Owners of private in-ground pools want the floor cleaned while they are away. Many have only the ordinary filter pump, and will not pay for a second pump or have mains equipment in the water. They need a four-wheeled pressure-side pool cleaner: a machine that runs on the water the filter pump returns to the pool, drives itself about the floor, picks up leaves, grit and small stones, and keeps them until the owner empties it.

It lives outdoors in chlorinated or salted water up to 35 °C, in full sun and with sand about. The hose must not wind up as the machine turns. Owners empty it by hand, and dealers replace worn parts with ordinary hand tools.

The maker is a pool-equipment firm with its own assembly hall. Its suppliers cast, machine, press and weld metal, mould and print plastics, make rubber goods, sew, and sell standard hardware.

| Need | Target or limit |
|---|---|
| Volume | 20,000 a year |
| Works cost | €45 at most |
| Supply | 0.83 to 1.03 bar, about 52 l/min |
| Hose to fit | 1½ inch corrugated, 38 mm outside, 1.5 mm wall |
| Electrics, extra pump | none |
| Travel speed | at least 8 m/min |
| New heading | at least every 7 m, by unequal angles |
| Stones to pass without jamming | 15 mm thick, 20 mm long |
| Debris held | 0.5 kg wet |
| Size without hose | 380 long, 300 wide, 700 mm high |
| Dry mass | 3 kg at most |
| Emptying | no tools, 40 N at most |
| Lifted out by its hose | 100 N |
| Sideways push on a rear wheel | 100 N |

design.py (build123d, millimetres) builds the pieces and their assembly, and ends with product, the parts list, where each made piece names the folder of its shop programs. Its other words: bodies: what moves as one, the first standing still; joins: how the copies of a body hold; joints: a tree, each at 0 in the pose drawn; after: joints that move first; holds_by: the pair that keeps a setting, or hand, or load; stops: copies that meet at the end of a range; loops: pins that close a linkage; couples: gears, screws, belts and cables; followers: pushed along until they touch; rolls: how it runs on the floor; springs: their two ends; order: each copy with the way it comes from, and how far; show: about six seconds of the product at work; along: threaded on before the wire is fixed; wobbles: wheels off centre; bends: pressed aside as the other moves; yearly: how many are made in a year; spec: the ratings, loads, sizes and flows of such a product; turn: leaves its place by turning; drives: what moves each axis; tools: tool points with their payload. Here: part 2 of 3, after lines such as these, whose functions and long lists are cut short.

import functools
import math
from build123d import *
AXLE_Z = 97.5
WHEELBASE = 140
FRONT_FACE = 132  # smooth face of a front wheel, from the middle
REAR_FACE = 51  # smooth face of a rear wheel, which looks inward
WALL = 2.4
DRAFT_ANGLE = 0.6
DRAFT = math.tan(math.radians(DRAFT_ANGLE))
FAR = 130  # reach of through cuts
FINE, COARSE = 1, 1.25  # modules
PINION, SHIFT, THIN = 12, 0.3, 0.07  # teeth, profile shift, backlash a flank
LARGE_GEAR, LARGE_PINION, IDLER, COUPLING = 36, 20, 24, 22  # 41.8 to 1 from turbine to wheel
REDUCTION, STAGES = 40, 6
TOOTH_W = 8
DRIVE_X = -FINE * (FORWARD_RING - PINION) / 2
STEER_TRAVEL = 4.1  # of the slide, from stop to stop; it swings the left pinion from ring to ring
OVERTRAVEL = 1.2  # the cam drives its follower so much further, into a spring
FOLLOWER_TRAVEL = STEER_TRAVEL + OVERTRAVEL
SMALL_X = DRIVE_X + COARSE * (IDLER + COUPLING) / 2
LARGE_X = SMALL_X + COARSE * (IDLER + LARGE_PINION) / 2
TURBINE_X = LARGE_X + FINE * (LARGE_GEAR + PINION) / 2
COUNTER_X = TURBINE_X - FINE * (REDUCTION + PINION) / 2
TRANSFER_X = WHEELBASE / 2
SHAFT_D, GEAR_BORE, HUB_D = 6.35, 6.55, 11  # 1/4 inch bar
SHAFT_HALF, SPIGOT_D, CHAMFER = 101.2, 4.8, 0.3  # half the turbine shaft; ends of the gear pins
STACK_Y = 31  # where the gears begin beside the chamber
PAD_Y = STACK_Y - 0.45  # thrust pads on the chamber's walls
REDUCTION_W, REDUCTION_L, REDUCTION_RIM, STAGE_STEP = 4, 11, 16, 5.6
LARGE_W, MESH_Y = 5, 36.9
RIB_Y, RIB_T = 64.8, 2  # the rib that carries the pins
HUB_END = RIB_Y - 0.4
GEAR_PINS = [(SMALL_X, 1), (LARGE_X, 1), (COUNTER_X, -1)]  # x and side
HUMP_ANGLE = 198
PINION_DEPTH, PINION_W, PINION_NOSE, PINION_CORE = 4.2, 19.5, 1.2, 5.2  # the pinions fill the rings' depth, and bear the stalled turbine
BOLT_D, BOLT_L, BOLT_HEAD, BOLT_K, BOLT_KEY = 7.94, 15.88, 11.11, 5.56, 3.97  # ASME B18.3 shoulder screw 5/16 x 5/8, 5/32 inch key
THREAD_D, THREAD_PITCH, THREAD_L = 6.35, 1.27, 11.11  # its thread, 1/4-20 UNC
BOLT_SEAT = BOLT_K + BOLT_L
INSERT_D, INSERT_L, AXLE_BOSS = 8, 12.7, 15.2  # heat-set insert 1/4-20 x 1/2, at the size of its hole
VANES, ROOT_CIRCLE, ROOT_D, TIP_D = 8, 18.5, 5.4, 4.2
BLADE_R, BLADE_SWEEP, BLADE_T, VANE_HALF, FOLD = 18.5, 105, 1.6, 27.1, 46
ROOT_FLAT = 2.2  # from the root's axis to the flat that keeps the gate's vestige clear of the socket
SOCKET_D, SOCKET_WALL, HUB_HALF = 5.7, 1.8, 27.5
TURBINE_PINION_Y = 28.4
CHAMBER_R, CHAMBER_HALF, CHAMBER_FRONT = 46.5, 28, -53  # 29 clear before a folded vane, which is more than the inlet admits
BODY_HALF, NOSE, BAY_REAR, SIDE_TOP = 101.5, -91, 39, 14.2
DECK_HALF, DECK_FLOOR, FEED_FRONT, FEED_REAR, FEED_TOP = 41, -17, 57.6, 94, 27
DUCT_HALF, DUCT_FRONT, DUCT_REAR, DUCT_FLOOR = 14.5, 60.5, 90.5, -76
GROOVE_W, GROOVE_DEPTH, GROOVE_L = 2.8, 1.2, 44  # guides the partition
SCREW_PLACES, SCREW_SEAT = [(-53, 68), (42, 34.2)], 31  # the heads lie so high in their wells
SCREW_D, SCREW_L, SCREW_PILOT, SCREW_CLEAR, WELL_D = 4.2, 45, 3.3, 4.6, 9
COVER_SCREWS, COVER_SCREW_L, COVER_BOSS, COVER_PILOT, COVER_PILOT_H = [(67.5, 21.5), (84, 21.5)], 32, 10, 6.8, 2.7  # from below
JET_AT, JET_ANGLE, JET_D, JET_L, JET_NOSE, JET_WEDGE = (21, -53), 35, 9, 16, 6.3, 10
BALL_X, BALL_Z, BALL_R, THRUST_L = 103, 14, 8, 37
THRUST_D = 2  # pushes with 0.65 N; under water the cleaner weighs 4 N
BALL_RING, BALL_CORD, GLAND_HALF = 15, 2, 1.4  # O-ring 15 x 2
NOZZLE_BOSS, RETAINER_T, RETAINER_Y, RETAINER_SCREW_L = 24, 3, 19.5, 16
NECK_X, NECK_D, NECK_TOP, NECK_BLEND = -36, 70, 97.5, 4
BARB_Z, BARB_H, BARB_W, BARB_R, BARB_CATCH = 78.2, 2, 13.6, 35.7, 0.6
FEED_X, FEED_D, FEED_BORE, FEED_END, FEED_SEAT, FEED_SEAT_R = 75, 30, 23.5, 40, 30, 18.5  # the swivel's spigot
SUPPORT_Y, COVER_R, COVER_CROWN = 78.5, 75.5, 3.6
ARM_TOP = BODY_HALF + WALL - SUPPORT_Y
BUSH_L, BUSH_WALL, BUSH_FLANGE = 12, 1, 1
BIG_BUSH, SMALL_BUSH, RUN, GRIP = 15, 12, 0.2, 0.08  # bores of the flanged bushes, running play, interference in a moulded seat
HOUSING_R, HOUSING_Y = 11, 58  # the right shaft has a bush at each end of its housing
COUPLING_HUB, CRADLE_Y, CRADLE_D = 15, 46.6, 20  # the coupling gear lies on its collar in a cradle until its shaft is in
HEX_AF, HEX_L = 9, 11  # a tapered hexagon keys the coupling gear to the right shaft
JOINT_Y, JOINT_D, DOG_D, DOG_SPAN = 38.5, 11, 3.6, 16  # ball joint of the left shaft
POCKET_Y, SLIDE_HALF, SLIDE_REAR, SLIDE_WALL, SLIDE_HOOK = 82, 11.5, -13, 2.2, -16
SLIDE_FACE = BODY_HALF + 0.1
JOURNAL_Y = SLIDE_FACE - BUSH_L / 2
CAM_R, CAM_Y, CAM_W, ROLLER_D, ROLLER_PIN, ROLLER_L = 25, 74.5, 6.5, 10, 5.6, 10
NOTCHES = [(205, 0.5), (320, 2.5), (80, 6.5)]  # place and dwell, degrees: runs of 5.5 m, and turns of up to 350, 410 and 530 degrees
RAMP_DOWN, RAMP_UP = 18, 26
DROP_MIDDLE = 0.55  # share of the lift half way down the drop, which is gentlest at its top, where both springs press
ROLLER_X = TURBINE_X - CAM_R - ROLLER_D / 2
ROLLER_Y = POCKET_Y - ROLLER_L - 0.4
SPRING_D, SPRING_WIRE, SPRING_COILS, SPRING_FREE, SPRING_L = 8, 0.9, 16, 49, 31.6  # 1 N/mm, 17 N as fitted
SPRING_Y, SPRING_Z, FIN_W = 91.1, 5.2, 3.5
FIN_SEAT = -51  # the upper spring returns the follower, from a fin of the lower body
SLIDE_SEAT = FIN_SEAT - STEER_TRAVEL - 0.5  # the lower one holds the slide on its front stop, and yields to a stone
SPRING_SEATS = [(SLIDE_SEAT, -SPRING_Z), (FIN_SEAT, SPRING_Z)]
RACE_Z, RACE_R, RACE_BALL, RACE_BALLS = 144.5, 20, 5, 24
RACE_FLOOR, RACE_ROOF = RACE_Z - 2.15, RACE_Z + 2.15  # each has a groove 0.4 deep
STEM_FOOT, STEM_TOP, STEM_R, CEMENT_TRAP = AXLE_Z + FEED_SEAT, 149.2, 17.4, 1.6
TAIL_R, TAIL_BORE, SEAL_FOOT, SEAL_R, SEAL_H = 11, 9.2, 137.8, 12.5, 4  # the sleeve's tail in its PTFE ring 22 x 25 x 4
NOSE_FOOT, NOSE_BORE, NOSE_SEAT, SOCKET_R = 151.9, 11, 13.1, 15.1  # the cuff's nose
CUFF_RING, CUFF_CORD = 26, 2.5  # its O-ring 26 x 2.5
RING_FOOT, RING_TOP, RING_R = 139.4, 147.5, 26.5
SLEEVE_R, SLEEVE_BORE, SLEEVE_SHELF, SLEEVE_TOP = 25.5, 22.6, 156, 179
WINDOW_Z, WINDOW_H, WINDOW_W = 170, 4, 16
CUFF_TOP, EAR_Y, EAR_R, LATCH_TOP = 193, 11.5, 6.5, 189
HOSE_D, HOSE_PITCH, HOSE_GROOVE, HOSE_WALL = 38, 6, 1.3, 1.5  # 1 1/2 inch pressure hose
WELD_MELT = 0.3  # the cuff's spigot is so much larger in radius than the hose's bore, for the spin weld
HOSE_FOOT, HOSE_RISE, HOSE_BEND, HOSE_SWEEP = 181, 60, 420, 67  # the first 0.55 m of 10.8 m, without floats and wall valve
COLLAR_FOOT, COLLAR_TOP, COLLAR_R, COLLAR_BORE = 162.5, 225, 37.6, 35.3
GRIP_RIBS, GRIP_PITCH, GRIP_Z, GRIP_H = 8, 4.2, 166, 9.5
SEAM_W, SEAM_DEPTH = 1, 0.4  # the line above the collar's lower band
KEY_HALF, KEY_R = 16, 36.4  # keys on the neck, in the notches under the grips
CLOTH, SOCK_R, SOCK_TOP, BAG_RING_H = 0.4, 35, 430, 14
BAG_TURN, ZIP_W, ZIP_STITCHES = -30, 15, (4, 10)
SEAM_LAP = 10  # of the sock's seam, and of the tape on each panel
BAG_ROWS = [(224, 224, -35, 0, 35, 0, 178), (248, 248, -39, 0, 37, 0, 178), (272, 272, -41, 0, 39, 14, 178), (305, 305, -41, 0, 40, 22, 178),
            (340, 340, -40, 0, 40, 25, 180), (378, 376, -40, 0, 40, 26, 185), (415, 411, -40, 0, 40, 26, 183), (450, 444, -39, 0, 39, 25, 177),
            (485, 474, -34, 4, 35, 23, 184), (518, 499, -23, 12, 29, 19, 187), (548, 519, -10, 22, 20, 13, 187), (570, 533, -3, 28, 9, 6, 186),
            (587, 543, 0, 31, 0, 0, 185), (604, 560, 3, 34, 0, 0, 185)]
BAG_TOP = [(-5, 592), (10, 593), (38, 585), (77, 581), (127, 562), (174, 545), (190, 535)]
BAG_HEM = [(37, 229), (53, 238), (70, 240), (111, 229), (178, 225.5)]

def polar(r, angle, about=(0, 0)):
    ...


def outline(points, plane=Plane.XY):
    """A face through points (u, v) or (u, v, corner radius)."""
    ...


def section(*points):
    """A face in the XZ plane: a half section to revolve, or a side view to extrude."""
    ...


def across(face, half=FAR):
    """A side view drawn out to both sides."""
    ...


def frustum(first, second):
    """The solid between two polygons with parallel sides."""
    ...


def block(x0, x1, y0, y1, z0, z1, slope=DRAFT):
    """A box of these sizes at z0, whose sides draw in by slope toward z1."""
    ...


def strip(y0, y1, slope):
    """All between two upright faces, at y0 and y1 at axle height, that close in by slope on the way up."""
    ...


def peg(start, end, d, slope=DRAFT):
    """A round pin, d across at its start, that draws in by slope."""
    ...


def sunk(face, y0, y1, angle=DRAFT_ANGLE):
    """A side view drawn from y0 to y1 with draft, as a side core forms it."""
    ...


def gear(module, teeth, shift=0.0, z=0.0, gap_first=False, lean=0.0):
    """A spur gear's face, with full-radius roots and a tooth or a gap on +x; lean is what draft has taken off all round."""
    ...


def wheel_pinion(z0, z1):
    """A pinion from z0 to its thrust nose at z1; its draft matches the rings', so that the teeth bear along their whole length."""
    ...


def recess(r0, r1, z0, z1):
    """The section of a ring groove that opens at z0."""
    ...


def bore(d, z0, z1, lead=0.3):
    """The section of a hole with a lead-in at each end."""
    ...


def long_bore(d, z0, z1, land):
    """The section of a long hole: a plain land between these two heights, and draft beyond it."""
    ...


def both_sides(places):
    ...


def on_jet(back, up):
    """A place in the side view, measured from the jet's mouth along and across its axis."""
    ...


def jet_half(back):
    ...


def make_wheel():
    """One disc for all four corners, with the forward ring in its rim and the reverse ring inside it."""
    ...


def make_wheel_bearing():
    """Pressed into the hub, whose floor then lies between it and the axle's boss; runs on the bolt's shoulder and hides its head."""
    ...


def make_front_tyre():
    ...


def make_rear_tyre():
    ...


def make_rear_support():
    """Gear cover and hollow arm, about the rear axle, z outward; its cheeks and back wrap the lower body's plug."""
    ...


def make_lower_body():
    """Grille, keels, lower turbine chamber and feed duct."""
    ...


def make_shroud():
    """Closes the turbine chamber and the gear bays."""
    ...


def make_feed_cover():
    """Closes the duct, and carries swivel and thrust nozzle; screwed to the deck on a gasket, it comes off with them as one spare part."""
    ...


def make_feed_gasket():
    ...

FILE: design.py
def make_partition():
    """Parts the duct from the chamber and holds the jet nozzle down; it is cemented in, its two tongues in the duct's grooves."""
    nose, back, lean = on_jet(0, JET_NOSE), DUCT_FRONT - 0.1, DRAFT * GROOVE_L
    heel = (back - lean - 0.1, nose[1] - (back - lean - nose[0]) * math.tan(math.radians(JET_ANGLE - JET_WEDGE)))
    tongue = section((back - GROOVE_W + 0.1, 0), (back, 0), (back - lean, 0.2 - GROOVE_L), (back - GROOVE_W + 0.1 + lean, 0.2 - GROOVE_L))
    with BuildSketch(Plane.XZ) as side:
        add(outline([nose, (*heel, 8), (back + 0.02, 0), (TURBINE_X + 20, 0)]))
        with Locations((TURBINE_X, 0)):
            Circle(CHAMBER_R, mode=Mode.SUBTRACT)
    with BuildSketch(Plane.XZ) as hollow:
        add(outline([polar(2.2, 65, nose), (heel[0] - 2.4, heel[1] + 3.5, 6), (back - 2.6, 0), (TURBINE_X + 20, 0)]))
        with Locations((TURBINE_X, 0)):
            Circle(CHAMBER_R + 2.2, mode=Mode.SUBTRACT)
        fillet(hollow.vertices().sort_by(Axis.X)[0], 1)
        fillet(hollow.vertices().sort_by(Axis.Y)[-1], 0.8)
    with BuildPart() as partition:
        add(sunk(side.sketch.face(), 0, DUCT_HALF + 1) & strip(-1, DUCT_HALF - 0.1, -DRAFT))
        add(sunk(tongue, 0, DUCT_HALF + 2) & strip(-1, DUCT_HALF + GROOVE_DEPTH - 0.1, -DRAFT))
        add(sunk(hollow.sketch.face(), DUCT_HALF, 1.1), mode=Mode.SUBTRACT)
        mirror(about=Plane.XZ)
    return partition.part


def make_jet_nozzle():
    """A hollow wedge, cemented in the seat that the water presses it into; z runs back from its mouth."""
    half = DUCT_HALF - 0.95
    rim = lambda z, inset: [(u * (jet_half(z) - inset), v * (half + DRAFT * z - inset), z) for u, v in ((-1, -1), (1, -1), (1, 1), (-1, 1))]
    with BuildPart() as nozzle:
        add(frustum(rim(0, 0), rim(JET_L, 0)))
        add(frustum(rim(3, 1.8), rim(JET_L, 1.8)), mode=Mode.SUBTRACT)
        revolve(section((0, 0), (JET_D / 2, 0), (JET_D / 2 + 0.05, 1.5), (JET_D / 2 + 0.45, 3), (0, 3)), Axis.Z, mode=Mode.SUBTRACT)
    return nozzle.part


def make_thrust_nozzle():
    with BuildPart() as nozzle:
        Sphere(BALL_R)
        add(peg((0, 0, 0), (0, 0, THRUST_L), 9.6, 0.035))
        revolve(section((0, -BALL_R), (5, -BALL_R), (4.8, 1), (2.8, 7), (1.8, THRUST_L - 4), (THRUST_D / 2, THRUST_L - 2), (THRUST_D / 2, THRUST_L),
                        (0, THRUST_L)), Axis.Z, mode=Mode.SUBTRACT)
    return nozzle.part


def make_nozzle_retainer():
    """Keeps the ball and its O-ring in their socket; z runs rearward from the ball's centre."""
    with BuildPart() as retainer:
        with BuildSketch(Plane.XY.offset(GLAND_HALF)) as plate:
            Circle(NOZZLE_BOSS / 2)
            SlotCenterToCenter(2 * RETAINER_Y, WELL_D + 1, 90)
            fillet([v for v in plate.vertices() if abs(v.Y) < NOZZLE_BOSS / 2], 6)
            with Locations((0, -RETAINER_Y), (0, RETAINER_Y)):
                Circle(SCREW_CLEAR / 2, mode=Mode.SUBTRACT)
        extrude(amount=RETAINER_T)
        Sphere(BALL_R + 0.1, mode=Mode.SUBTRACT)
    return retainer.part


# ---------------------------------------------------------------- turbine and gears

def hub_star(z):
    """The hub across its axis, z from the middle: eight arms, each with a socket that is open toward the blade."""
    lean = DRAFT * abs(z)
    with BuildSketch(Plane.XY.offset(z)) as star:
        with BuildSketch(mode=Mode.PRIVATE) as arm:
            Rectangle(ROOT_CIRCLE, 2.4 - 2 * lean, align=(Align.MIN, Align.CENTER))
            with Locations((ROOT_CIRCLE, 0)):
                Circle(SOCKET_D / 2 + SOCKET_WALL + 0.25 - lean)
                Circle(SOCKET_D / 2 + lean, mode=Mode.SUBTRACT)
            root, opened, folded = (ROOT_CIRCLE, 0), BLADE_T / 2 - 0.15 + lean, BLADE_T / 2 + 0.75 + lean
            add(outline([polar(opened, -90, root), polar(7, 0, polar(opened, -90, root)), polar(9, FOLD / 2, root),
                         polar(7, FOLD + 6, polar(folded, FOLD + 96, root)), polar(folded, FOLD + 96, root)]), mode=Mode.SUBTRACT)
        Circle(FINE * (PINION / 2 + 1 + SHIFT) + 0.35 - lean)
        with PolarLocations(0, VANES):
            add(arm.sketch)
    return star.sketch.face()


def make_turbine_hub():
    tip, end = FINE * (PINION / 2 + 1 + SHIFT), TURBINE_PINION_Y + TOOTH_W
    with BuildPart() as hub:
        loft([hub_star(0), hub_star(HUB_HALF)], ruled=True)
        add(peg((0, 0, HUB_HALF), (0, 0, TURBINE_PINION_Y), 2 * tip + 0.06))
        extrude(gear(FINE, PINION, SHIFT, TURBINE_PINION_Y), TOOTH_W)
        mirror(about=Plane.XY)
        revolve(bore(GEAR_BORE, -end, end), Axis.Z, mode=Mode.SUBTRACT)
    return hub.part


BLADE_CHORD = 2 * BLADE_R * math.sin(math.radians(BLADE_SWEEP / 2))
BLADE_CENTRE = polar(BLADE_R, 90 - BLADE_SWEEP / 2)


def make_vane():
    """About its root, with its chord along +x."""
    with BuildPart() as vane:
        with BuildSketch():
            with BuildLine(mode=Mode.PRIVATE):
                blade = CenterArc(BLADE_CENTRE, BLADE_R, -90 - BLADE_SWEEP / 2, BLADE_SWEEP)
            SlotArc(blade, BLADE_T)
            for x, d, way in ((0, ROOT_D, 1), (BLADE_CHORD, TIP_D, -1)):
                with Locations((x, 0)):
                    Circle(d / 2)
                # the nook behind the bead is filled
                add(outline([(x, 0), (x + way * (d / 2 - 0.03), 0), (x + way * (d / 2 + 0.03), -d / 2)]))
            with Locations((-ROOT_FLAT, 0)):
                Rectangle(ROOT_D, ROOT_D, align=(Align.MAX, Align.CENTER), mode=Mode.SUBTRACT)
        extrude(amount=VANE_HALF, both=True)
    return vane.part


def make_large_drive_gear():
    end, step = HUB_END - STACK_Y, LARGE_W + TOOTH_W
    with BuildPart() as wheel:
        extrude(gear(FINE, LARGE_GEAR, -SHIFT, gap_first=True), LARGE_W)
        extrude(gear(COARSE, LARGE_PINION, 0, LARGE_W), TOOTH_W)
        add(peg((0, 0, step), (0, 0, end), HUB_D))
        for cut in (recess(HUB_D / 2 - 0.2, 8.6, 0, step - WALL), recess(7, 14, 0, LARGE_W - WALL),
                    long_bore(GEAR_BORE, 0, end, (LARGE_W - 1, step - 1))):
            revolve(cut, Axis.Z, mode=Mode.SUBTRACT)
    return wheel.part


def make_small_drive_gear():
    with BuildPart() as wheel:
        extrude(gear(COARSE, IDLER, gap_first=True), TOOTH_W)
        for z0, z1 in ((0, 2.7), (TOOTH_W, TOOTH_W - 2.7)):
            revolve(recess(0.5, 11, z0, z1), Axis.Z, mode=Mode.SUBTRACT)
        add([peg((0, 0, TOOTH_W / 2), (0, 0, y - MESH_Y), HUB_D + 0.3) for y in (STACK_Y, HUB_END)])
        revolve(long_bore(GEAR_BORE, STACK_Y - MESH_Y, HUB_END - MESH_Y, (0, TOOTH_W)), Axis.Z, mode=Mode.SUBTRACT)
    return wheel.part


def make_coupling_gear():
    """Takes the right shaft's hexagon on one side, the left shaft's ball and drive pins on the other; both go in over a lead-in."""
    mouth, floor, end = JOINT_Y - 4 - MESH_Y, JOINT_Y + 5 - MESH_Y, HEX_FROM + HEX_L - MESH_Y
    span, slot, corner = DOG_SPAN / 2 + 0.4, DOG_D / 2 + 0.15, (HEX_AF - GRIP) / math.sqrt(3)
    with BuildPart() as wheel:
        extrude(gear(COARSE, COUPLING), TOOTH_W)
        revolve(recess(COUPLING_HUB / 2 - 1, 9.7, 0, TOOTH_W - 2.7), Axis.Z, mode=Mode.SUBTRACT)
        add([peg((0, 0, TOOTH_W - 1), (0, 0, z), d) for z, d in ((mouth, COUPLING_HUB + 0.6), (end, COUPLING_HUB))])
        add(peg((0, 0, TOOTH_W), (0, 0, CRADLE_Y + 0.8 - MESH_Y), CRADLE_D))
        add(block(-span - 2, span + 2, -slot - 2.3, slot + 2.3, TOOTH_W - 1, mouth))
        revolve(section((0, mouth), (JOINT_D / 2 + 0.8, mouth), (JOINT_D / 2 + 0.15, mouth + 1), (JOINT_D / 2 + 0.05, floor), (0, floor)), Axis.Z,
                mode=Mode.SUBTRACT)
        add([block(-span, span, -slot, slot, mouth, TOOTH_W - 3.2), block(-span - 1, span + 1, -slot - 1, slot + 1, mouth, mouth + 1.5, 0.7)],
            mode=Mode.SUBTRACT)
        with BuildSketch(-Plane.XY.offset(end)):
            RegularPolygon(corner, 6)
        extrude(amount=HEX_L + 0.2, taper=DRAFT_ANGLE, mode=Mode.SUBTRACT)
        add(peg((0, 0, end), (0, 0, end - 1), 2 * corner + 0.3, 1), mode=Mode.SUBTRACT)
    return wheel.part


def reduction_wheel():
    with BuildPart() as wheel:
        extrude(gear(FINE, REDUCTION, -SHIFT, gap_first=True), REDUCTION_W)
        revolve(recess(HUB_D / 2, REDUCTION_RIM, 0, REDUCTION_W - WALL), Axis.Z, mode=Mode.SUBTRACT)
    return wheel.part


def make_reduction_gear():
    with BuildPart() as wheel:
        add(reduction_wheel())
        extrude(gear(FINE, PINION, SHIFT, REDUCTION_W), REDUCTION_L - REDUCTION_W)
        revolve(bore(GEAR_BORE, 0, REDUCTION_L), Axis.Z, mode=Mode.SUBTRACT)
    return wheel.part


CAM_START = STACK_Y + (STAGES - 1) * STAGE_STEP


def cam_face(z):
    """High all round, but for three notches that the roller sweeps out: a drop, a dwell, and an even rise at 24 degrees.
    The roller climbs the drop too, when the wheels are turned backward by hand."""
    high, low = CAM_R + ROLLER_D / 2, CAM_R + ROLLER_D / 2 - FOLLOWER_TRAVEL - 0.2
    with BuildSketch(Plane.XY.offset(z)) as cam:
        Circle(CAM_R)
        for at, dwell in NOTCHES:
            start, end = at + dwell, at + dwell + RAMP_UP
            with BuildLine(mode=Mode.PRIVATE) as path:
                ThreePointArc(polar(low, start), polar((low + high) / 2, (start + end) / 2), polar(high, end))
                Polyline(polar(high, end), polar(high + 8, end), polar(high + 8, at - RAMP_DOWN), polar(high, at - RAMP_DOWN))
                ThreePointArc(polar(high, at - RAMP_DOWN), polar(low + DROP_MIDDLE * (high - low), at - RAMP_DOWN / 2), polar(low, at))
                Line(polar(low, at), polar(low, start))
            add(Face(path.wire().offset_2d(ROLLER_D / 2)), mode=Mode.SUBTRACT)
    return cam.sketch.face()


def make_steering_cam():
    """The last reduction wheel, a neck that passes the rib, and the cam."""
    shoulder, disc = HUB_END - CAM_START, CAM_Y - CAM_START
    with BuildPart() as cam:
        add(reduction_wheel())
        extrude(cam_face(disc), CAM_W, dir=(0, 0, 1))
        with BuildSketch(Plane.XY.offset(disc + CAM_W)):
            add(Face(cam_face(0).outer_wire().offset_2d(-WALL)))
            Circle(HUB_D / 2 + 0.3, mode=Mode.SUBTRACT)
        extrude(amount=3, dir=(0, 0, -1), mode=Mode.SUBTRACT)
        revolve(section((0, REDUCTION_W), (REDUCTION_RIM, REDUCTION_W), (HUB_D / 2 + 1.7, REDUCTION_W + 0.3), (HUB_D / 2 + 1.7, shoulder - 0.1),
                        (HUB_D / 2, shoulder), (HUB_D / 2, disc - 0.3), (19, disc), (0, disc)), Axis.Z)
        revolve(long_bore(GEAR_BORE, 0, disc + CAM_W, (REDUCTION_W + 1, disc - 2)), Axis.Z, mode=Mode.SUBTRACT)
    return cam.part


def make_turbine_shaft():
    with BuildPart() as shaft:
        Cylinder(SHAFT_D / 2, 2 * SHAFT_HALF)
        chamfer(shaft.edges().filter_by(GeomType.CIRCLE), CHAMFER)
    return shaft.part


PIN_FROM, PIN_TO = CHAMBER_HALF + 0.2, RIB_Y + RIB_T
PIN_SHOULDERS = (PAD_Y + 0.2, RIB_Y - 0.2)


def make_gear_pin():
    with BuildPart() as pin:
        add([peg((0, 0, 0), (0, 0, PIN_TO - PIN_FROM), SPIGOT_D, 0),
             peg((0, 0, PIN_SHOULDERS[0] - PIN_FROM), (0, 0, PIN_SHOULDERS[1] - PIN_FROM), SHAFT_D, 0)])
        levels = pin.edges().filter_by(GeomType.CIRCLE).group_by(Axis.Z)
        chamfer([level.sort_by(SortBy.RADIUS)[-1] for level in levels], CHAMFER)
    return pin.part


# ---------------------------------------------------------------- shafts and steering

PINION_END = FRONT_FACE - PINION_DEPTH
PINION_FROM = PINION_END - PINION_W
HEX_FROM = HOUSING_Y - BUSH_FLANGE - 0.3 - HEX_L
COLLAR_L = 2.2


def core_pin(z0, z1, d):
    return peg((0, 0, z0), (0, 0, z1), d)


def right_shaft_cores():
    middle = (HEX_FROM + PINION_END) / 2
    return [core_pin(HEX_FROM, middle - 1.2, 5.4), core_pin(PINION_END, middle + 1.2, PINION_CORE)]


def make_right_drive_shaft():
    """z is the distance from the middle of the machine: hexagon, journal, a collar beyond the outer bush, pinion; the wheel shuts it in."""
    r, collar, shank = (SMALL_BUSH - RUN) / 2, BODY_HALF + BUSH_FLANGE + 0.2, HEX_FROM + HEX_L + 0.2
    with BuildPart() as shaft:
        with BuildSketch(-Plane.XY.offset(shank)):
            RegularPolygon(HEX_AF / 2, 6, major_radius=False)
        extrude(amount=shank - HEX_FROM, taper=DRAFT_ANGLE)
        add(peg((0, 0, HEX_FROM), (0, 0, shank), HEX_AF - 1, -0.7), mode=Mode.INTERSECT)
        revolve(section((0, shank), (r - 0.5, shank), (r, shank + 0.8), (r, collar), (r + 3, collar + 0.1), (r + 3, collar + COLLAR_L),
                        (r + 0.4, collar + COLLAR_L + 0.1), (r + 0.4, PINION_FROM - 1.2), (r + 1.5, PINION_FROM - 1), (r + 1.5, PINION_FROM),
                        (0, PINION_FROM)), Axis.Z)
        add(wheel_pinion(PINION_FROM, PINION_END))
        add(right_shaft_cores(), mode=Mode.SUBTRACT)
    return shaft.part


LEFT_COLLAR = SLIDE_FACE - BUSH_L - 0.4
LEFT_SET_BACK = 2  # of the left pinion, so that its plain shoulder stays out of the wheel's groove while it changes rings
LEFT_PINION_FROM, LEFT_PINION_END = PINION_FROM - LEFT_SET_BACK, PINION_END - LEFT_SET_BACK


def left_shaft_cores():
    return [core_pin(-JOINT_Y - JOINT_D / 2, -JOINT_Y + 14, 4.4), core_pin(LEFT_PINION_END, LEFT_COLLAR - 5, PINION_CORE)]


def make_left_drive_shaft():
    """z is the distance to the left of the middle: ball with two drive pins, ribbed shank, crowned journal, pinion."""
    r, start, stop = (SMALL_BUSH - RUN) / 2, -JOINT_Y + 16.4, LEFT_COLLAR - 7.4
    journal, bays_count = (BIG_BUSH - RUN) / 2, 8
    pitch = (stop - start + 2) / bays_count
    with BuildPart() as shaft:
        with Locations((0, 0, -JOINT_Y)):
            Sphere(JOINT_D / 2)
            Cylinder(DOG_D / 2, DOG_SPAN, rotation=(0, 90, 0))
        with BuildSketch(Plane.XZ):
            with BuildLine():
                Polyline((journal - 0.4, LEFT_COLLAR), (r + 3, LEFT_COLLAR - 0.1), (r + 3, LEFT_COLLAR - COLLAR_L), (r, LEFT_COLLAR - COLLAR_L - 0.1),
                         (r, start - 2), (4.2, -JOINT_Y + 8), (4.2, -JOINT_Y), (0, -JOINT_Y), (0, LEFT_PINION_FROM), (journal - 0.1, LEFT_PINION_FROM),
                         (journal - 0.1, LEFT_PINION_FROM - 2), (journal - 0.4, 2 * JOURNAL_Y - LEFT_COLLAR))
                ThreePointArc((journal - 0.4, LEFT_COLLAR), (journal, JOURNAL_Y), (journal - 0.4, 2 * JOURNAL_Y - LEFT_COLLAR))
            make_face()
        revolve(axis=Axis.Z)
        with Locations([Location((0, 0, start + k * pitch), (90 * way, 0, 0)) * Location((0, way * (pitch - 2) / 2, 0)) for k in range(bays_count)
                        for way in (-1, 1)]):
            for side in (-1, 1):
                add(block(side * 1.5, side * (r + 1), 1 - pitch / 2, pitch / 2 - 1, 1.5, r + 1, -0.02), mode=Mode.SUBTRACT)
        add(wheel_pinion(LEFT_PINION_FROM, LEFT_PINION_END)[0])  # its collar locates it, so it needs no nose
        add(left_shaft_cores(), mode=Mode.SUBTRACT)
        with Locations((0, 0, -JOINT_Y - 4.8)):
            Box(JOINT_D, JOINT_D, 2, align=(Align.CENTER, Align.CENTER, Align.MAX), mode=Mode.SUBTRACT)
    return shaft.part


TRANSFER_Y = SUPPORT_Y + ARM_TOP / 2
TRANSFER_REAR = REAR_FACE + PINION_DEPTH - TRANSFER_Y
TRANSFER_FRONT = PINION_END - TRANSFER_Y


def transfer_shaft_cores():
    return [core_pin(TRANSFER_REAR, -1.2, PINION_CORE), core_pin(TRANSFER_FRONT, 1.2, PINION_CORE)]


def make_transfer_shaft():
    """A pinion at each end and a journal for each bush; the wheels' webs stand 0.6 from its noses, and it draws out once the front one is off."""
    r, rear, front, waist = (BIG_BUSH - RUN) / 2, TRANSFER_REAR + PINION_W, TRANSFER_FRONT - PINION_W, ARM_TOP / 4
    with BuildPart() as shaft:
        revolve(section((0, rear), (r, rear), (r, -waist), (r - 1.8, 1 - waist), (r - 1.8, waist - 1), (r, waist), (r, front), (0, front)), Axis.Z)
        add(wheel_pinion(rear, TRANSFER_REAR) + wheel_pinion(front, TRANSFER_FRONT))
        add(transfer_shaft_cores(), mode=Mode.SUBTRACT)
    return shaft.part


SPRING_DEPTH = SLIDE_FACE - SPRING_Y
CHANNEL = SPRING_D / 2 + 0.2  # half the room round a spring


def make_steering_slide():
    """Carries the left shaft's bush; springs and follower sit preloaded between its seat and its rear wall. z runs inward from its outer face."""
    seat, hook, rear, top = SLIDE_SEAT - DRIVE_X, SLIDE_HOOK - DRIVE_X, SLIDE_REAR - DRIVE_X, SPRING_DEPTH + SPRING_D / 2
    half, slot = SPRING_Z + SPRING_D / 2, FIN_W / 2 + 0.4
    with BuildPart() as slide:
        add([peg((0, 0, 0), (0, 0, BUSH_L), 2 * SLIDE_HALF), block(0, rear - 1, 0.05 - SLIDE_HALF, SLIDE_HALF - 0.05, 0, SLIDE_WALL),
             block(hook - 0.1, rear, -SLIDE_HALF, SLIDE_HALF, 0, top)])
        for y0, y1 in ((1, SPRING_Z - slot), (SPRING_Z + slot, half)):  # the springs' seat is four ribs; the fin passes between two of them
            add([block(SLIDE_HALF - 1, seat + 0.1, side * y0, side * y1, 0, top) for side in (-1, 1)])
        for y in (-SPRING_Z, SPRING_Z):  # a bed for each spring
            add(block(FIN_SEAT - DRIVE_X + 1, seat + SPRING_L - STEER_TRAVEL - 0.6, y - 0.9, y + 0.9, 0, SPRING_DEPTH - CHANNEL))
        add(block(-FAR, SLIDE_HALF + 0.4, -FAR, FAR, 0, BUSH_FLANGE, 0.05), mode=Mode.SUBTRACT)  # the bush's flange lies flush
        revolve(bore(BIG_BUSH + 2 * BUSH_WALL - GRIP, BUSH_FLANGE, BUSH_L), Axis.Z, mode=Mode.SUBTRACT)
    return slide.part


FOLLOWER_BACK = SLIDE_FACE - POCKET_Y - WALL - 0.2


def make_cam_follower():
    """A tray with a channel for each spring and the roller's pin on its back, in the slide's coordinates; it draws the slide back by its rear wall."""
    roller, rear, front = ROLLER_X - DRIVE_X, SLIDE_HOOK - OVERTRAVEL - DRIVE_X, FIN_SEAT + 1 - DRIVE_X
    floor, rim, side_wall = SPRING_DEPTH + CHANNEL, SLIDE_WALL + 0.2, SPRING_Z + CHANNEL
    shoulder, tip = SLIDE_FACE - ROLLER_Y - ROLLER_L - 0.2, SLIDE_FACE - ROLLER_Y
    wall = lambda x0, x1, y0, y1: block(x0, x1, y0, y1, FOLLOWER_BACK, rim)
    with BuildPart() as follower:
        add(block(front, roller + ROLLER_PIN / 2 + 1.2, -side_wall - 0.5, side_wall + 0.5, FOLLOWER_BACK, floor))
        add(wall(front + 0.5, roller - 2.6, CHANNEL - SPRING_Z, SPRING_Z - CHANNEL))
        for x, z in SPRING_SEATS:
            head, side = x + SPRING_L - DRIVE_X - 0.07, -math.copysign(1, z)
            add([wall(SLIDE_SEAT - 2 - DRIVE_X, rear + 0.07, side * side_wall, side * SLIDE_HALF),
                 wall(rear - SLIDE_WALL - 0.07, rear + 0.07, side * 2.6, side * (side_wall + 1))])
            if head < rear - 2 * SLIDE_WALL:
                add(wall(head, head + SLIDE_WALL - 0.4, 0, side * (side_wall + 1)))
        add([peg((roller, 0, FOLLOWER_BACK), (roller, 0, shoulder), ROLLER_PIN + 1.9), peg((roller, 0, shoulder), (roller, 0, tip), ROLLER_PIN)])
        chamfer(follower.edges().group_by(Axis.Z)[-1], 0.4)
        add(peg((roller, 0, floor), (roller, 0, tip - 2), 2.8), mode=Mode.SUBTRACT)
    return follower.part


def make_cam_roller():
    with BuildPart() as roller:
        add(peg((0, 0, 0), (0, 0, ROLLER_L), ROLLER_D, 0))
        revolve(bore(ROLLER_PIN + RUN, 0, ROLLER_L), Axis.Z, mode=Mode.SUBTRACT)
    return roller.part


def make_slide_spring():
    with BuildPart() as spring:
        add(peg((0, 0, 0), (0, 0, SPRING_L), SPRING_D, 0))
        Cylinder(SPRING_D / 2 - SPRING_WIRE, FAR, mode=Mode.SUBTRACT)
    return spring.part


# ---------------------------------------------------------------- swivel and hose; z from the floor

def race():
    return Solid.make_torus(RACE_R, RACE_BALL / 2 + 0.05, Plane.XY.offset(RACE_Z))


def make_swivel_stem():
    """Cemented on the feed cover's spigot; its flange bears on the balls against 40 N of water."""
    r, shoulder, ledge = FEED_D / 2, AXLE_Z + FEED_END + CEMENT_TRAP, SEAL_FOOT + SEAL_H
    with BuildPart() as stem:
        revolve(section((r + 0.5, STEM_FOOT), (STEM_R - 0.2, STEM_FOOT), (STEM_R, RACE_ROOF), (SLEEVE_BORE - 0.3, RACE_ROOF),
                        (SLEEVE_BORE - 0.35, STEM_TOP), (r + 0.1, STEM_TOP), (r, ledge + 2.2), (TAIL_R + 0.9, ledge + 2), (TAIL_R + 0.4, ledge + 1.4),
                        (TAIL_R + 0.35, ledge), (SEAL_R + 0.35, ledge), (SEAL_R + 0.4, shoulder), (r - 0.09, shoulder), (r + 0.03, STEM_FOOT + 0.4)),
                Axis.Z)
        add(race(), mode=Mode.SUBTRACT)
    return stem.part


def make_swivel_seal():
    """A split ring that floats in the stem: only the water presses it on, so the swivel turns with 0.02 N m and needs no grease."""
    with BuildPart() as ring:
        revolve(section((TAIL_R, 0), (SEAL_R, 0), (SEAL_R, SEAL_H), (TAIL_R, SEAL_H)), Axis.Z)  # its step cut is left out
    return ring.part


def make_swivel_ring():
    """Closes the ball race from below."""
    lap = SLEEVE_BORE + 1.9
    with BuildPart() as ring:
        revolve(section((STEM_R + 0.2, RING_FOOT), (RING_R - 0.1, RING_FOOT, 0.8), (RING_R, RING_TOP - 1), (RING_R - 0.8, RING_TOP),
                        (lap + 0.08, RING_TOP), (lap + 0.02, RACE_FLOOR), (STEM_R + 0.25, RACE_FLOOR)), Axis.Z)
        add(race(), mode=Mode.SUBTRACT)
    return ring.part


def sleeve_windows():
    return [across(section((side * (SLEEVE_BORE - 3), WINDOW_Z), (side * FAR, WINDOW_Z - 1), (side * FAR, WINDOW_Z + WINDOW_H + 1),
                           (side * (SLEEVE_BORE - 3), WINDOW_Z + WINDOW_H)), WINDOW_W / 2) for side in (-1, 1)]


CUFF_FOOT = SLEEVE_SHELF + 2.4
CUFF_FLOOR, CUFF_R, BAND_R = CUFF_FOOT + WALL, SLEEVE_BORE - 0.2, SLEEVE_R - 1.5

HOSE_BORE = HOSE_D / 2 - HOSE_GROOVE - HOSE_WALL
WELD = [(HOSE_BORE + WELD_MELT + 0.1, HOSE_FOOT), (HOSE_BORE + WELD_MELT, CUFF_TOP - 1.5)]  # radius and height of the welded lap's ends


def make_swivel_sleeve():
    """Its tail turns in the stem's seal; a narrow socket in its shelf takes the cuff's nose, so that the latches bear only 75 N of water."""
    lap, shelf, floor, under = SLEEVE_BORE + 1.9, CUFF_FOOT - 0.2, NOSE_FOOT - 0.3, STEM_TOP + 0.4
    with BuildPart() as sleeve:
        revolve(section((SLEEVE_BORE + 0.1, RACE_FLOOR), (lap, RACE_FLOOR), (lap + 0.06, RING_TOP), (SLEEVE_R + 0.15, RING_TOP),
                        (SLEEVE_R - 0.18, SLEEVE_TOP, 0.5), (SLEEVE_BORE + 0.7, SLEEVE_TOP), (SLEEVE_BORE + 0.15, SLEEVE_TOP - 1.5),
                        (SLEEVE_BORE - 0.08, shelf), (SOCKET_R + 0.5, shelf), (SOCKET_R + 0.03, shelf - 1), (SOCKET_R - 0.03, floor),
                        (TAIL_BORE + 1, floor), (TAIL_BORE + 0.13, floor - 1), (TAIL_BORE, SEAL_FOOT), (TAIL_R - 0.4, SEAL_FOOT),
                        (TAIL_R - 0.04, SEAL_FOOT + 0.8), (TAIL_R + 0.08, under),
                        (SOCKET_R + 2, under), (SOCKET_R + 2.1, SLEEVE_SHELF), (SLEEVE_BORE - 0.05, SLEEVE_SHELF)), Axis.Z)
        add(sleeve_windows(), mode=Mode.SUBTRACT)
    return sleeve.part


def cuff_hollow():
    """The half section of all that lies within the cuff's skirt."""
    return section((0, CUFF_FLOOR), (CUFF_R - 2.15, CUFF_FLOOR), (CUFF_R - 1.9, SLEEVE_TOP + 0.5), (BAND_R - 2.1, SLEEVE_TOP + 2.5),
                   (BAND_R - 1.95, CUFF_TOP), (0, CUFF_TOP))


def make_hose_cuff():
    """Two latches, slit from its skirt, snap into the sleeve's windows; finger and thumb press them free between the ears."""
    top, lip, groove = WINDOW_Z + WINDOW_H - 0.3, NOSE_FOOT + 1.4, NOSE_FOOT + 4.7
    catch = Solid.revolve(section((CUFF_R - 0.1, WINDOW_Z + 0.1), (CUFF_R + 1.05, top - 0.6), (CUFF_R + 1.05, top), (CUFF_R - 0.1, top)), 360, Axis.Z)
    ear = across(section((-EAR_R, BAND_R - 5), (EAR_R, BAND_R - 5), (EAR_R - 0.2, BAND_R + EAR_R, EAR_R - 0.4),
                         (0.2 - EAR_R, BAND_R + EAR_R, EAR_R - 0.4))) & block(-FAR, FAR, -1.2, 1.2, BAND_R - 6, BAND_R + 8, 0.02)
    half, slit = WINDOW_W / 2, EAR_Y - 1.5
    with BuildPart() as cuff:
        revolve(section((0, CUFF_FOOT), (SOCKET_R, CUFF_FOOT), (CUFF_R - 0.5, CUFF_FOOT + 0.4), (CUFF_R, CUFF_FOOT + 0.9),
                        (CUFF_R, SLEEVE_TOP + 0.2), (BAND_R, SLEEVE_TOP + 0.3), (BAND_R, CUFF_TOP, 0.8), (0, CUFF_TOP)), Axis.Z)
        add(catch & block(-FAR, FAR, 1 - half, half - 1, 0, 2 * FAR, 0))
        with Locations([Location((0, y, (SLEEVE_TOP + CUFF_TOP) / 2), (0, turn, 0)) for turn in (-90, 90) for y in (-EAR_Y, EAR_Y)]):
            add(ear)
        revolve(cuff_hollow(), Axis.Z, mode=Mode.SUBTRACT)
        free = outline([(-slit, CUFF_FLOOR), (-half, CUFF_FLOOR), (-half, LATCH_TOP, 2), (half, LATCH_TOP, 2), (half, CUFF_FLOOR),
                        (slit, CUFF_FLOOR), (slit, CUFF_TOP + 1), (-slit, CUFF_TOP + 1)], Plane.YZ)
        for way in (-1, 1):
            face = free.moved(Location((way * HOSE_BORE, 0, 0)))
            add(Solid.extrude_taper(face if face.normal_at().X * way > 0 else -face, (way * 8, 0, 0), -DRAFT_ANGLE), mode=Mode.SUBTRACT)
        # the nose with its O-ring's groove, and the spigot that the hose is welded on
        revolve(section((NOSE_BORE + 0.1, NOSE_FOOT), (NOSE_SEAT + 0.3, NOSE_FOOT), (NOSE_SEAT + 0.9, lip - 0.1), (NOSE_SEAT, lip),
                        (NOSE_SEAT, groove), (SOCKET_R - 0.12, groove + 0.1), (SOCKET_R - 0.12, CUFF_FOOT + 1), (HOSE_BORE + 1.55, CUFF_FOOT + 1),
                        (HOSE_BORE + 1.3, HOSE_FOOT), *WELD, (HOSE_BORE - 0.3, CUFF_TOP), (NOSE_BORE + 0.1, CUFF_TOP)), Axis.Z)
        revolve(section((0, NOSE_FOOT), (NOSE_BORE + 0.2, NOSE_FOOT), (NOSE_BORE, CUFF_FLOOR - 1), (HOSE_BORE - 1.9, CUFF_FLOOR + 2),
                        (HOSE_BORE - 1.6, CUFF_TOP), (0, CUFF_TOP)), Axis.Z, mode=Mode.SUBTRACT)
    return cuff.part


def make_hose():
    """The first half metre of the corrugated feed hose, from its end in the cuff, which is drawn as the weld leaves it."""
    def across_hose(s, d):
        turn = max(s - HOSE_RISE, 0) / HOSE_BEND
        place = Plane((HOSE_BEND * (1 - math.cos(turn)), 0, min(s, HOSE_RISE) + HOSE_BEND * math.sin(turn)), x_dir=(0, 1, 0),
                      z_dir=(math.sin(turn), 0, math.cos(turn)))
        return Wire.make_circle(d / 2, place)

    ribs = round((HOSE_RISE + HOSE_BEND * math.radians(HOSE_SWEEP)) / HOSE_PITCH)
    stations = [(k * HOSE_PITCH / 5, HOSE_D - HOSE_GROOVE * (1 - math.cos(2 * math.pi * k / 5))) for k in range(5 * ribs + 1)]
    (wide, _), (narrow, top) = WELD
    bores = [(-1, wide + 0.01), (top - HOSE_FOOT, narrow), (CUFF_TOP - HOSE_FOOT, HOSE_BORE),
             *((s, HOSE_BORE) for s in range(HOSE_RISE, ribs * HOSE_PITCH + 14, 14))]
    with BuildPart() as hose:
        add(Solid.make_loft([across_hose(s, d) for s, d in stations], ruled=True), clean=False)
        add(Solid.make_loft([across_hose(s, 2 * r) for s, r in bores], ruled=True), mode=Mode.SUBTRACT, clean=False)  # smooth inside
    return hose.part


# ---------------------------------------------------------------- bag; about the outlet's axis, z from the floor

COLLAR_SHELF = AXLE_Z + NECK_TOP


def collar_bore():
    return section((0, COLLAR_FOOT), (COLLAR_BORE + 0.5, COLLAR_FOOT), (COLLAR_BORE - 0.05, COLLAR_FOOT + 1), (COLLAR_BORE - 0.4, COLLAR_SHELF),
                   (NECK_D / 2 - WALL, COLLAR_SHELF), (NECK_D / 2 - WALL, COLLAR_SHELF + 2.2),
                   (SOCK_R + 0.03, COLLAR_SHELF + 2.2), (SOCK_R + 0.33, COLLAR_TOP), (0, COLLAR_TOP))


def make_bag_collar():
    """The barbs of the neck's two tongues spring into its slits; a light pull at the grips takes it off."""
    slit, span = AXLE_Z + BARB_Z, (GRIP_RIBS - 1) * GRIP_PITCH / 2
    middle, seam = GRIP_Z + GRIP_H / 2, slit + BARB_H / 2
    oval = lambda x, w, h, r: across(section(*((x + u * w / 2, middle + v * h / 2, r) for u, v in ((-1, -1), (1, -1), (1, 1), (-1, 1)))))
    pad = peg((0, 0, COLLAR_FOOT), (0, 0, COLLAR_TOP), 2 * COLLAR_R + 1, 0)
    crown = Solid.revolve(section((0, GRIP_Z), (COLLAR_R, GRIP_Z), (COLLAR_R + 2, middle, 8), (COLLAR_R, GRIP_Z + GRIP_H), (0, GRIP_Z + GRIP_H)), 360,
                          Axis.Z)
    with BuildPart() as collar:
        add(peg((0, 0, COLLAR_FOOT), (0, 0, COLLAR_TOP), 2 * COLLAR_R, 0))
        fillet(collar.edges().group_by(Axis.Z)[-1], 0.8)
        add(pad & oval(0, 2 * span + 6, GRIP_H - 0.6, 2.5))  # each grip is a raised pad with crowned ribs
        add([crown & oval(k * GRIP_PITCH - span, 2.2, GRIP_H - 2.5, 1) for k in range(GRIP_RIBS)])
        revolve(section((COLLAR_R - SEAM_DEPTH, seam), (COLLAR_R + 0.1, seam - SEAM_W / 2), (COLLAR_R + 0.1, seam + SEAM_W / 2)), Axis.Z,
                mode=Mode.SUBTRACT)
        revolve(collar_bore(), Axis.Z, mode=Mode.SUBTRACT)
        for side in (-1, 1):
            window = section((side * (span + 4), slit), (side * FAR, slit), (side * FAR, slit + BARB_H), (side * (span + 4), slit + BARB_H))
            add([sunk(window, 0, way * COLLAR_R, -DRAFT_ANGLE) for way in (-1, 1)], mode=Mode.SUBTRACT)
        add(across(section((-KEY_HALF - 0.5, COLLAR_FOOT), (KEY_HALF + 0.5, COLLAR_FOOT), (KEY_HALF + 0.15, GRIP_Z), (-KEY_HALF - 0.15, GRIP_Z))),
            mode=Mode.SUBTRACT)
    return collar.part


def make_bag_ring():
    """Holds the sock against the collar; solvent cement bonds the two through the mesh."""
    foot, r = COLLAR_SHELF + 2.2, SOCK_R - 2 * CLOTH + 0.05
    with BuildPart() as ring:
        revolve(section((r - 1.9, foot), (r - 0.4, foot), (r, foot + 1), (r + DRAFT * BAG_RING_H, foot + BAG_RING_H),
                        (r - 1.9 + DRAFT * BAG_RING_H, foot + BAG_RING_H)), Axis.Z)
    return ring.part


SOCK_STEP = CLOTH / 2 + 0.02  # its second half is rolled so much tighter, to pass inside the first
SOCK_HALVES = [(SOCK_R, 0, 180), (SOCK_R - SOCK_STEP, SOCK_STEP, 180 + math.degrees(SEAM_LAP / SOCK_R))]  # radius, its centre's y, angle


def make_sock():
    """A cloth tube with a lapped seam, which falls shut when the flow stops."""
    foot = COLLAR_SHELF + 2.2
    with BuildPart() as sock:
        for k, (r, y, angle) in enumerate(SOCK_HALVES):
            wall = outline([(r - CLOTH, foot), (r, foot), (r, SOCK_TOP), (r - CLOTH, SOCK_TOP)], Plane.XZ)
            add(Solid.revolve(wall, angle, Axis.Z).moved(Location((0, y, 0), (0, 0, 180 * k - 90))))
    return sock.part


def bag_curves(row, out):
    """One side of the bag across a row, from the front fold round the sock to the rear seam, out outside the cloth's inner face."""
    z0, z1, front, middle, half, belly, rear = row
    at = lambda s, n: Vector(s, n, z0 + (z1 - z0) * (s - front) / (rear - front))
    full = belly / half if half else 1
    seam, bow, soft = rear - ZIP_W, middle - front + out, min(1.6 * full, 1)
    waist = middle + SOCK_R * (1 + 0.7 * full) + out * (1 - 0.6 * soft)
    h, b, k = half + out, belly + out, 0.552
    run = (seam - waist) / 3
    return [Edge.make_bezier(at(front - out, 0), at(front - out + (1 - min(half / 20, 1)) * bow / 4, k * h), at(middle - k * bow, h), at(middle, h)),
            Edge.make_bezier(at(middle, h), at(middle + k * (waist - middle), h),
                             at(waist - soft * (waist - middle) / 3, b + k * (1 - soft) * (h - b)), at(waist, b)),
            Edge.make_bezier(at(waist, b), at(waist + 1.5 * run, b), at(seam - run, out + belly / 3), at(seam, out)),
            Edge.make_line(at(seam, out), at(rear, out))]


def bag_rows():
    """The rows with their corners cut twice, which rounds the cloth between them."""
    rows = BAG_ROWS
    for _ in range(2):
        rows = [rows[0], *(tuple(a + (b - a) * t for a, b in zip(low, high)) for low, high in zip(rows, rows[1:]) for t in (0.25, 0.75)), rows[-1]]
    return rows


def bag_outline():
    return section((-FAR / 2, COLLAR_TOP), (SOCK_R + 1.5, COLLAR_TOP), *BAG_HEM, (200, BAG_HEM[-1][1]), (200, BAG_TOP[-1][1]), *BAG_TOP[::-1],
                   (-FAR / 2, BAG_TOP[0][1]))


@functools.cache
def make_right_bag_panel():
    """Half of the mesh bag."""
    rims = []
    for row in bag_rows():
        inner, outer = bag_curves(row, 0), bag_curves(row, CLOTH)
        rims.append(Wire([*outer, Edge.make_line(outer[-1] @ 1, inner[-1] @ 1), *inner, Edge.make_line(inner[0] @ 0, outer[0] @ 0)]))
    with BuildPart() as panel:
        add(Solid.make_loft(rims, ruled=True))
        add(across(bag_outline()), mode=Mode.INTERSECT)
    return panel.part


def make_left_bag_panel():
    with BuildPart() as panel:
        add(mirror(make_right_bag_panel(), Plane.XZ, mode=Mode.PRIVATE))
    return panel.part


def make_seam_tape():
    """Lies inside the front seam, and is stitched to both panels."""
    rims = []
    for row in (row for row in bag_rows()[2:] if row[4] > 2 * SEAM_LAP):
        fold, *_, seam = bag_curves(row, 0)
        edge, middle, tip = (fold.position_at(s, position_mode=PositionMode.LENGTH) for s in (SEAM_LAP, SEAM_LAP / 2, 0))
        outer, inward = [edge, middle, tip, *(Vector(p.X, -p.Y, p.Z) for p in (middle, edge))], CLOTH * (seam % 0)
        rims.append(Wire.make_polygon([*outer, *(p + inward for p in outer[::-1])]))
    with BuildPart() as tape:
        add(Solid.make_loft(rims, ruled=True))
    return tape.part


def make_zipper():
    """Two tapes over the rear seam, each with its two rows of stitches, the coil behind it, and the slider at the top."""
    foot, head = BAG_HEM[-1][1], BAG_TOP[-1][1] + 3
    edge = [(BAG_ROWS[0][6], foot), *((row[6], row[1]) for row in bag_rows() if foot + 3 < row[1] < head - 1), (BAG_ROWS[-2][6], head)]
    band = lambda a, b: section(*((s + a, z) for s, z in edge), *((s + b, z) for s, z in edge[::-1]))
    with BuildPart() as zipper:
        add(across(band(2 - ZIP_W, 1), CLOTH + 0.8))
        add(across(band(0.3, 3), 2))
        add([across(band(-s - 0.5, 0.5 - s), CLOTH + 1.2) for s in ZIP_STITCHES])
        add(across(band(-ZIP_W, 0.3), CLOTH), mode=Mode.SUBTRACT)
        with Locations((edge[-1][0] + 4.6, 0, head - 22)):
            Box(4, 7, 12)
    return zipper.part


# ---------------------------------------------------------------- bought parts

def make_wheel_bolt():
    r = THREAD_D / 2
    with BuildPart() as bolt:
        revolve(section((0, -THREAD_L), (r - 0.7, -THREAD_L), (r, 0.7 - THREAD_L), (r, 0), (BOLT_D / 2, 0), (BOLT_D / 2, BOLT_L),
                        (BOLT_HEAD / 2, BOLT_L), (BOLT_HEAD / 2, BOLT_SEAT, 0.7), (0, BOLT_SEAT)), Axis.Z)
        with BuildSketch(Plane.XY.offset(BOLT_SEAT)):
            RegularPolygon(BOLT_KEY / 2, 6, major_radius=False)
        extrude(amount=-3.3, mode=Mode.SUBTRACT)
    return bolt.part


def make_insert():
    with BuildPart() as insert:
        revolve(section((THREAD_D / 2, 0), (INSERT_D / 2, 0), (INSERT_D / 2, -INSERT_L), (THREAD_D / 2, -INSERT_L)), Axis.Z)
    return insert.part


def make_screw(length):
    r = SCREW_D / 2
    with BuildPart() as screw:
        revolve(section((0, -length), (0.4, -length), (r, 3.36 - length), (r, 0), (4, 0), (4, 2), (2.6, 3.49), (0, 3.49)), Axis.Z)
        with BuildSketch(Plane.XY.offset(3.49)):
            Rectangle(4.4, 1)
            Rectangle(1, 4.4)
        extrude(amount=-2, mode=Mode.SUBTRACT)
    return screw.part


def make_bush(d):
    r, end = d / 2 + BUSH_WALL, BUSH_FLANGE - BUSH_L
    with BuildPart() as bush:
        revolve(section((d / 2, end), (r - 0.45, end), (r, end + 0.8), (r, 0), (d / 2 + 4, 0), (d / 2 + 4, BUSH_FLANGE), (d / 2 + 0.3, BUSH_FLANGE),
                        (d / 2, BUSH_FLANGE - 0.3)), Axis.Z)
    return bush.part


def make_o_ring(d, cord):
    with BuildPart() as ring:
        Torus((d + cord) / 2, cord / 2)
    return ring.part


def make_ball():
    with BuildPart() as ball:
        Sphere(RACE_BALL / 2)
    return ball.part


def on_axis(x, y, way, angle=0, z=0):
    """A piece's z along way times y, at axle height; angle counts anticlockwise as seen from the left."""
    return Location((x, y, AXLE_Z + z), (-90 * way, 0, 0)) * Location((0, 0, 0), (0, 0, -way * angle))


# x, y of the smooth face, and the way to the gear side: left front, right front, left rear, right rear
WHEELS = [(0, -FRONT_FACE, 1), (0, FRONT_FACE, -1), (WHEELBASE, -REAR_FACE, -1), (WHEELBASE, REAR_FACE, 1)]
STAGE_X = [(COUNTER_X, TURBINE_X)[k % 2] for k in range(STAGES)]
VANE_ROOTS = [polar(ROOT_CIRCLE, 360 * k / VANES, (TURBINE_X, 0)) for k in range(VANES)]

if __name__ == "__main__":
    axle, feed, outlet_axis = Location((0, 0, AXLE_Z)), Location((FEED_X, 0, 0)), Location((NECK_X, 0, 0))
    bag, thrust = Location((NECK_X, 0, 0), (0, 0, BAG_TURN)), Location((BALL_X, 0, AXLE_Z + BALL_Z), (0, 90, 0))
    wheel, bearing, front_tyre, rear_tyre, support = make_wheel(), make_wheel_bearing(), make_front_tyre(), make_rear_tyre(), make_rear_support()
    bolt, insert, screw, spring, ball = make_wheel_bolt(), make_insert(), make_screw(SCREW_L), make_slide_spring(), make_ball()
    cover_screw, retainer_screw, drive_bush = make_screw(COVER_SCREW_L), make_screw(RETAINER_SCREW_L), make_bush(SMALL_BUSH)
    vane, pin, reduction, transfer, bush = make_vane(), make_gear_pin(), make_reduction_gear(), make_transfer_shaft(), make_bush(BIG_BUSH)
    assembly = Compound(children=[
        axle * make_lower_body(),  # Lower body-1
        axle * make_shroud(),  # Shroud-1
        *[Location((x, y, AXLE_Z + SCREW_SEAT)) * screw for x, y in both_sides(SCREW_PLACES)],  # Shroud screw
        *[on_axis(WHEELBASE, side * SUPPORT_Y, side) * support for side in (-1, 1)],  # Rear support
        *[on_axis(x, y, way) * wheel for x, y, way in WHEELS],  # Wheel
        *[on_axis(x, y, way) * bearing for x, y, way in WHEELS],  # Wheel bearing
        *[on_axis(x, y, way, HUMP_ANGLE) * front_tyre for x, y, way in WHEELS[:2]],  # Front tyre
        *[on_axis(x, y, way) * rear_tyre for x, y, way in WHEELS[2:]],  # Rear tyre
        *[on_axis(x, y + way * BOLT_SEAT, -way) * bolt for x, y, way in WHEELS],  # Wheel bolt
        *[on_axis(x, y + way * BOLT_SEAT, -way) * insert for x, y, way in WHEELS],  # Insert
        axle * make_partition(),  # Partition-1
        axle * make_feed_gasket(),  # Feed gasket-1
        axle * make_feed_cover(),  # Feed cover-1
        *[Location((x, y, AXLE_Z + DECK_FLOOR), (180, 0, 0)) * cover_screw for x, y in both_sides(COVER_SCREWS)],  # Cover screw
        Location((JET_AT[0], 0, AXLE_Z + JET_AT[1]), (0, 90 + JET_ANGLE, 0)) * make_jet_nozzle(),  # Jet nozzle-1
        thrust * make_thrust_nozzle(),  # Thrust nozzle-1
        thrust * make_o_ring(BALL_RING, BALL_CORD),  # Nozzle seal-1
        thrust * make_nozzle_retainer(),  # Nozzle retainer-1
        *[thrust * Location((0, y, GLAND_HALF + RETAINER_T)) * retainer_screw for y in (-RETAINER_Y, RETAINER_Y)],  # Retainer screw
        on_axis(TURBINE_X, 0, -1) * make_turbine_shaft(),  # Turbine shaft-1
        on_axis(TURBINE_X, 0, -1) * make_turbine_hub(),  # Turbine hub-1
        *[on_axis(x, 0, -1, 360 * k / VANES + BLADE_SWEEP / 2, z) * vane for k, (x, z) in enumerate(VANE_ROOTS)],  # Vane
        *[on_axis(x, side * PIN_FROM, side) * pin for x, side in GEAR_PINS],  # Gear pin
        on_axis(LARGE_X, STACK_Y, 1) * make_large_drive_gear(),  # Large drive gear-1
        on_axis(SMALL_X, MESH_Y, 1) * make_small_drive_gear(),  # Small drive gear-1
        on_axis(DRIVE_X, MESH_Y, 1) * make_coupling_gear(),  # Coupling gear-1
        on_axis(DRIVE_X, 0, 1) * make_right_drive_shaft(),  # Right drive shaft-1
        *[on_axis(DRIVE_X, y, way) * drive_bush for y, way in ((BODY_HALF, 1), (HOUSING_Y, -1))],  # Drive bush
        on_axis(DRIVE_X, 0, -1) * make_left_drive_shaft(),  # Left drive shaft-1
        *[on_axis(TRANSFER_X, side * TRANSFER_Y, side) * transfer for side in (-1, 1)],  # Transfer shaft
        *[on_axis(TRANSFER_X, side * (TRANSFER_Y + way * ARM_TOP / 2), side * way) * bush for side in (-1, 1) for way in (-1, 1)],  # Bush
        on_axis(DRIVE_X, BUSH_FLANGE - SLIDE_FACE, -1) * bush,  # Bush-5
        *[on_axis(x, -STACK_Y - k * STAGE_STEP, -1) * reduction for k, x in enumerate(STAGE_X[:-1])],  # Reduction gear
        on_axis(TURBINE_X, -CAM_START, -1) * make_steering_cam(),  # Steering cam-1
        on_axis(DRIVE_X, -SLIDE_FACE, 1) * make_steering_slide(),  # Steering slide-1
        on_axis(DRIVE_X, -SLIDE_FACE, 1) * make_cam_follower(),  # Cam follower-1
        on_axis(ROLLER_X, -ROLLER_Y, -1) * make_cam_roller(),  # Cam roller-1
        *[Location((x, -SPRING_Y, AXLE_Z + z), (0, 90, 0)) * spring for x, z in SPRING_SEATS],  # Slide spring
        feed * make_swivel_stem(),  # Swivel stem-1
        feed * make_swivel_ring(),  # Swivel ring-1
        feed * make_swivel_sleeve(),  # Swivel sleeve-1
        *[Location((*polar(RACE_R, 360 * k / RACE_BALLS, (FEED_X, 0)), RACE_Z)) * ball for k in range(RACE_BALLS)],  # Swivel ball
        Location((FEED_X, 0, SEAL_FOOT)) * make_swivel_seal(),  # Swivel seal-1
        Location((FEED_X, 0, NOSE_FOOT + 3.3)) * make_o_ring(CUFF_RING, CUFF_CORD),  # Cuff seal-1
        feed * make_hose_cuff(),  # Hose cuff-1
        Location((FEED_X, 0, HOSE_FOOT)) * make_hose(),  # Hose-1
        outlet_axis * make_bag_collar(),  # Bag collar-1
        outlet_axis * make_bag_ring(),  # Bag ring-1
        bag * make_sock(),  # Sock-1
        bag * make_left_bag_panel(),  # Left bag panel-1
        bag * make_right_bag_panel(),  # Right bag panel-1
        bag * make_seam_tape(),  # Seam tape-1
        bag * make_zipper(),  # Zipper-1
    ])

WHITE, GEAR_WHITE, TURQUOISE = "#eceef4 plastic", "#f6f4ea plastic", "#1fbfa4 plastic"
POM = "acetal (POM)"
STAINLESS = {"material": "stainless steel 316", "finish": "stainless steel"}
BUSH_PLASTIC = {"material": "PBT with PTFE", "finish": "white plastic"}  # takes up 0.4 % of water, and bears chlorine


def made(name, material, finish, **more):
    return {name: {"folder": name.lower().replace(" ", "_"), "material": material, "finish": finish, **more}}


def copies(name, *numbers):
    return [f"{name}-{n}" for n in numbers]


def hinge(name, x, y=0, on="frame", **more):
    return {"name": name, "type": "hinge", "on": on, "moves": name, "at": [x, y, AXLE_Z], "axis": [0, 1, 0], **more}


def mesh(follows, drive, ratio, follower, driver):
    return {"follows": follows, "drive": drive, "ratio": ratio, "between": [follower, driver]}


def put(names, way, travel):
    return {"put": [names] if isinstance(names, str) else names, "from": way, "travel": travel}


FEED = [FEED_X, 0, CUFF_TOP]
UP, DOWN, LEFT, RIGHT, FRONT, REAR = [0, 0, 1], [0, 0, -1], [0, -1, 0], [0, 1, 0], [-1, 0, 0], [1, 0, 0]
WHEEL_NAMES = ["left front wheel", "right front wheel", "left rear wheel", "right rear wheel"]
TYRES = copies("Front tyre", 1, 2) + copies("Rear tyre", 1, 2)
STAGE_NAMES = [f"reduction {k}" for k in range(1, STAGES)] + ["cam"]
STAGE_GEARS = copies("Reduction gear", *range(1, STAGES)) + ["Steering cam-1"]


def wheel_steps(k):
    """The bearing goes in, and the tyre is stretched on, from the smooth side."""
    face = [0, -WHEELS[k][2], 0]
    return {"group": WHEEL_NAMES[k], "steps": [{"put": [f"Wheel-{k + 1}"]}, put(f"Wheel bearing-{k + 1}", face, 30), put(TYRES[k], face, 35)]}


def axle_steps(name, pin, gears, end):
    return {"group": name, "steps": [{"put": [pin]}, *(put(copy, end, 45) for copy in gears)]}


def rolled_in(name, pitch_x):
    """Comes down a little forward of its place, and rolls on its mate's teeth into its saddles."""
    return {"put": ["@" + name], "turn": {"at": [pitch_x, 0, AXLE_Z], "axis": RIGHT, "angle": 11}, "path": [[-3.2, 0, 0], [0, 0, 50]]}


def support_steps(k):
    out, inward = [0, 2 * k - 1, 0], [0, 1 - 2 * k, 0]
    return {"group": f"rear end {k + 1}", "steps": [
        {"put": [f"Rear support-{k + 1}"]}, put(f"Insert-{k + 3}", inward, 20), put(f"Bush-{2 * k + 1}", inward, 20),
        put(f"Bush-{2 * k + 2}", out, 20),
        wheel_steps(k + 2), put("@" + WHEEL_NAMES[k + 2], inward, 30), put(f"Wheel bolt-{k + 3}", inward, 40)]}


# Supply: pool water at 0.83 to 1.03 bar, about 52 l/min, through hose, swivel and duct to the jet; there is nothing electric.
product = {
    "name": "Four-wheel pressure-side pool cleaner",
    "yearly": 20000,
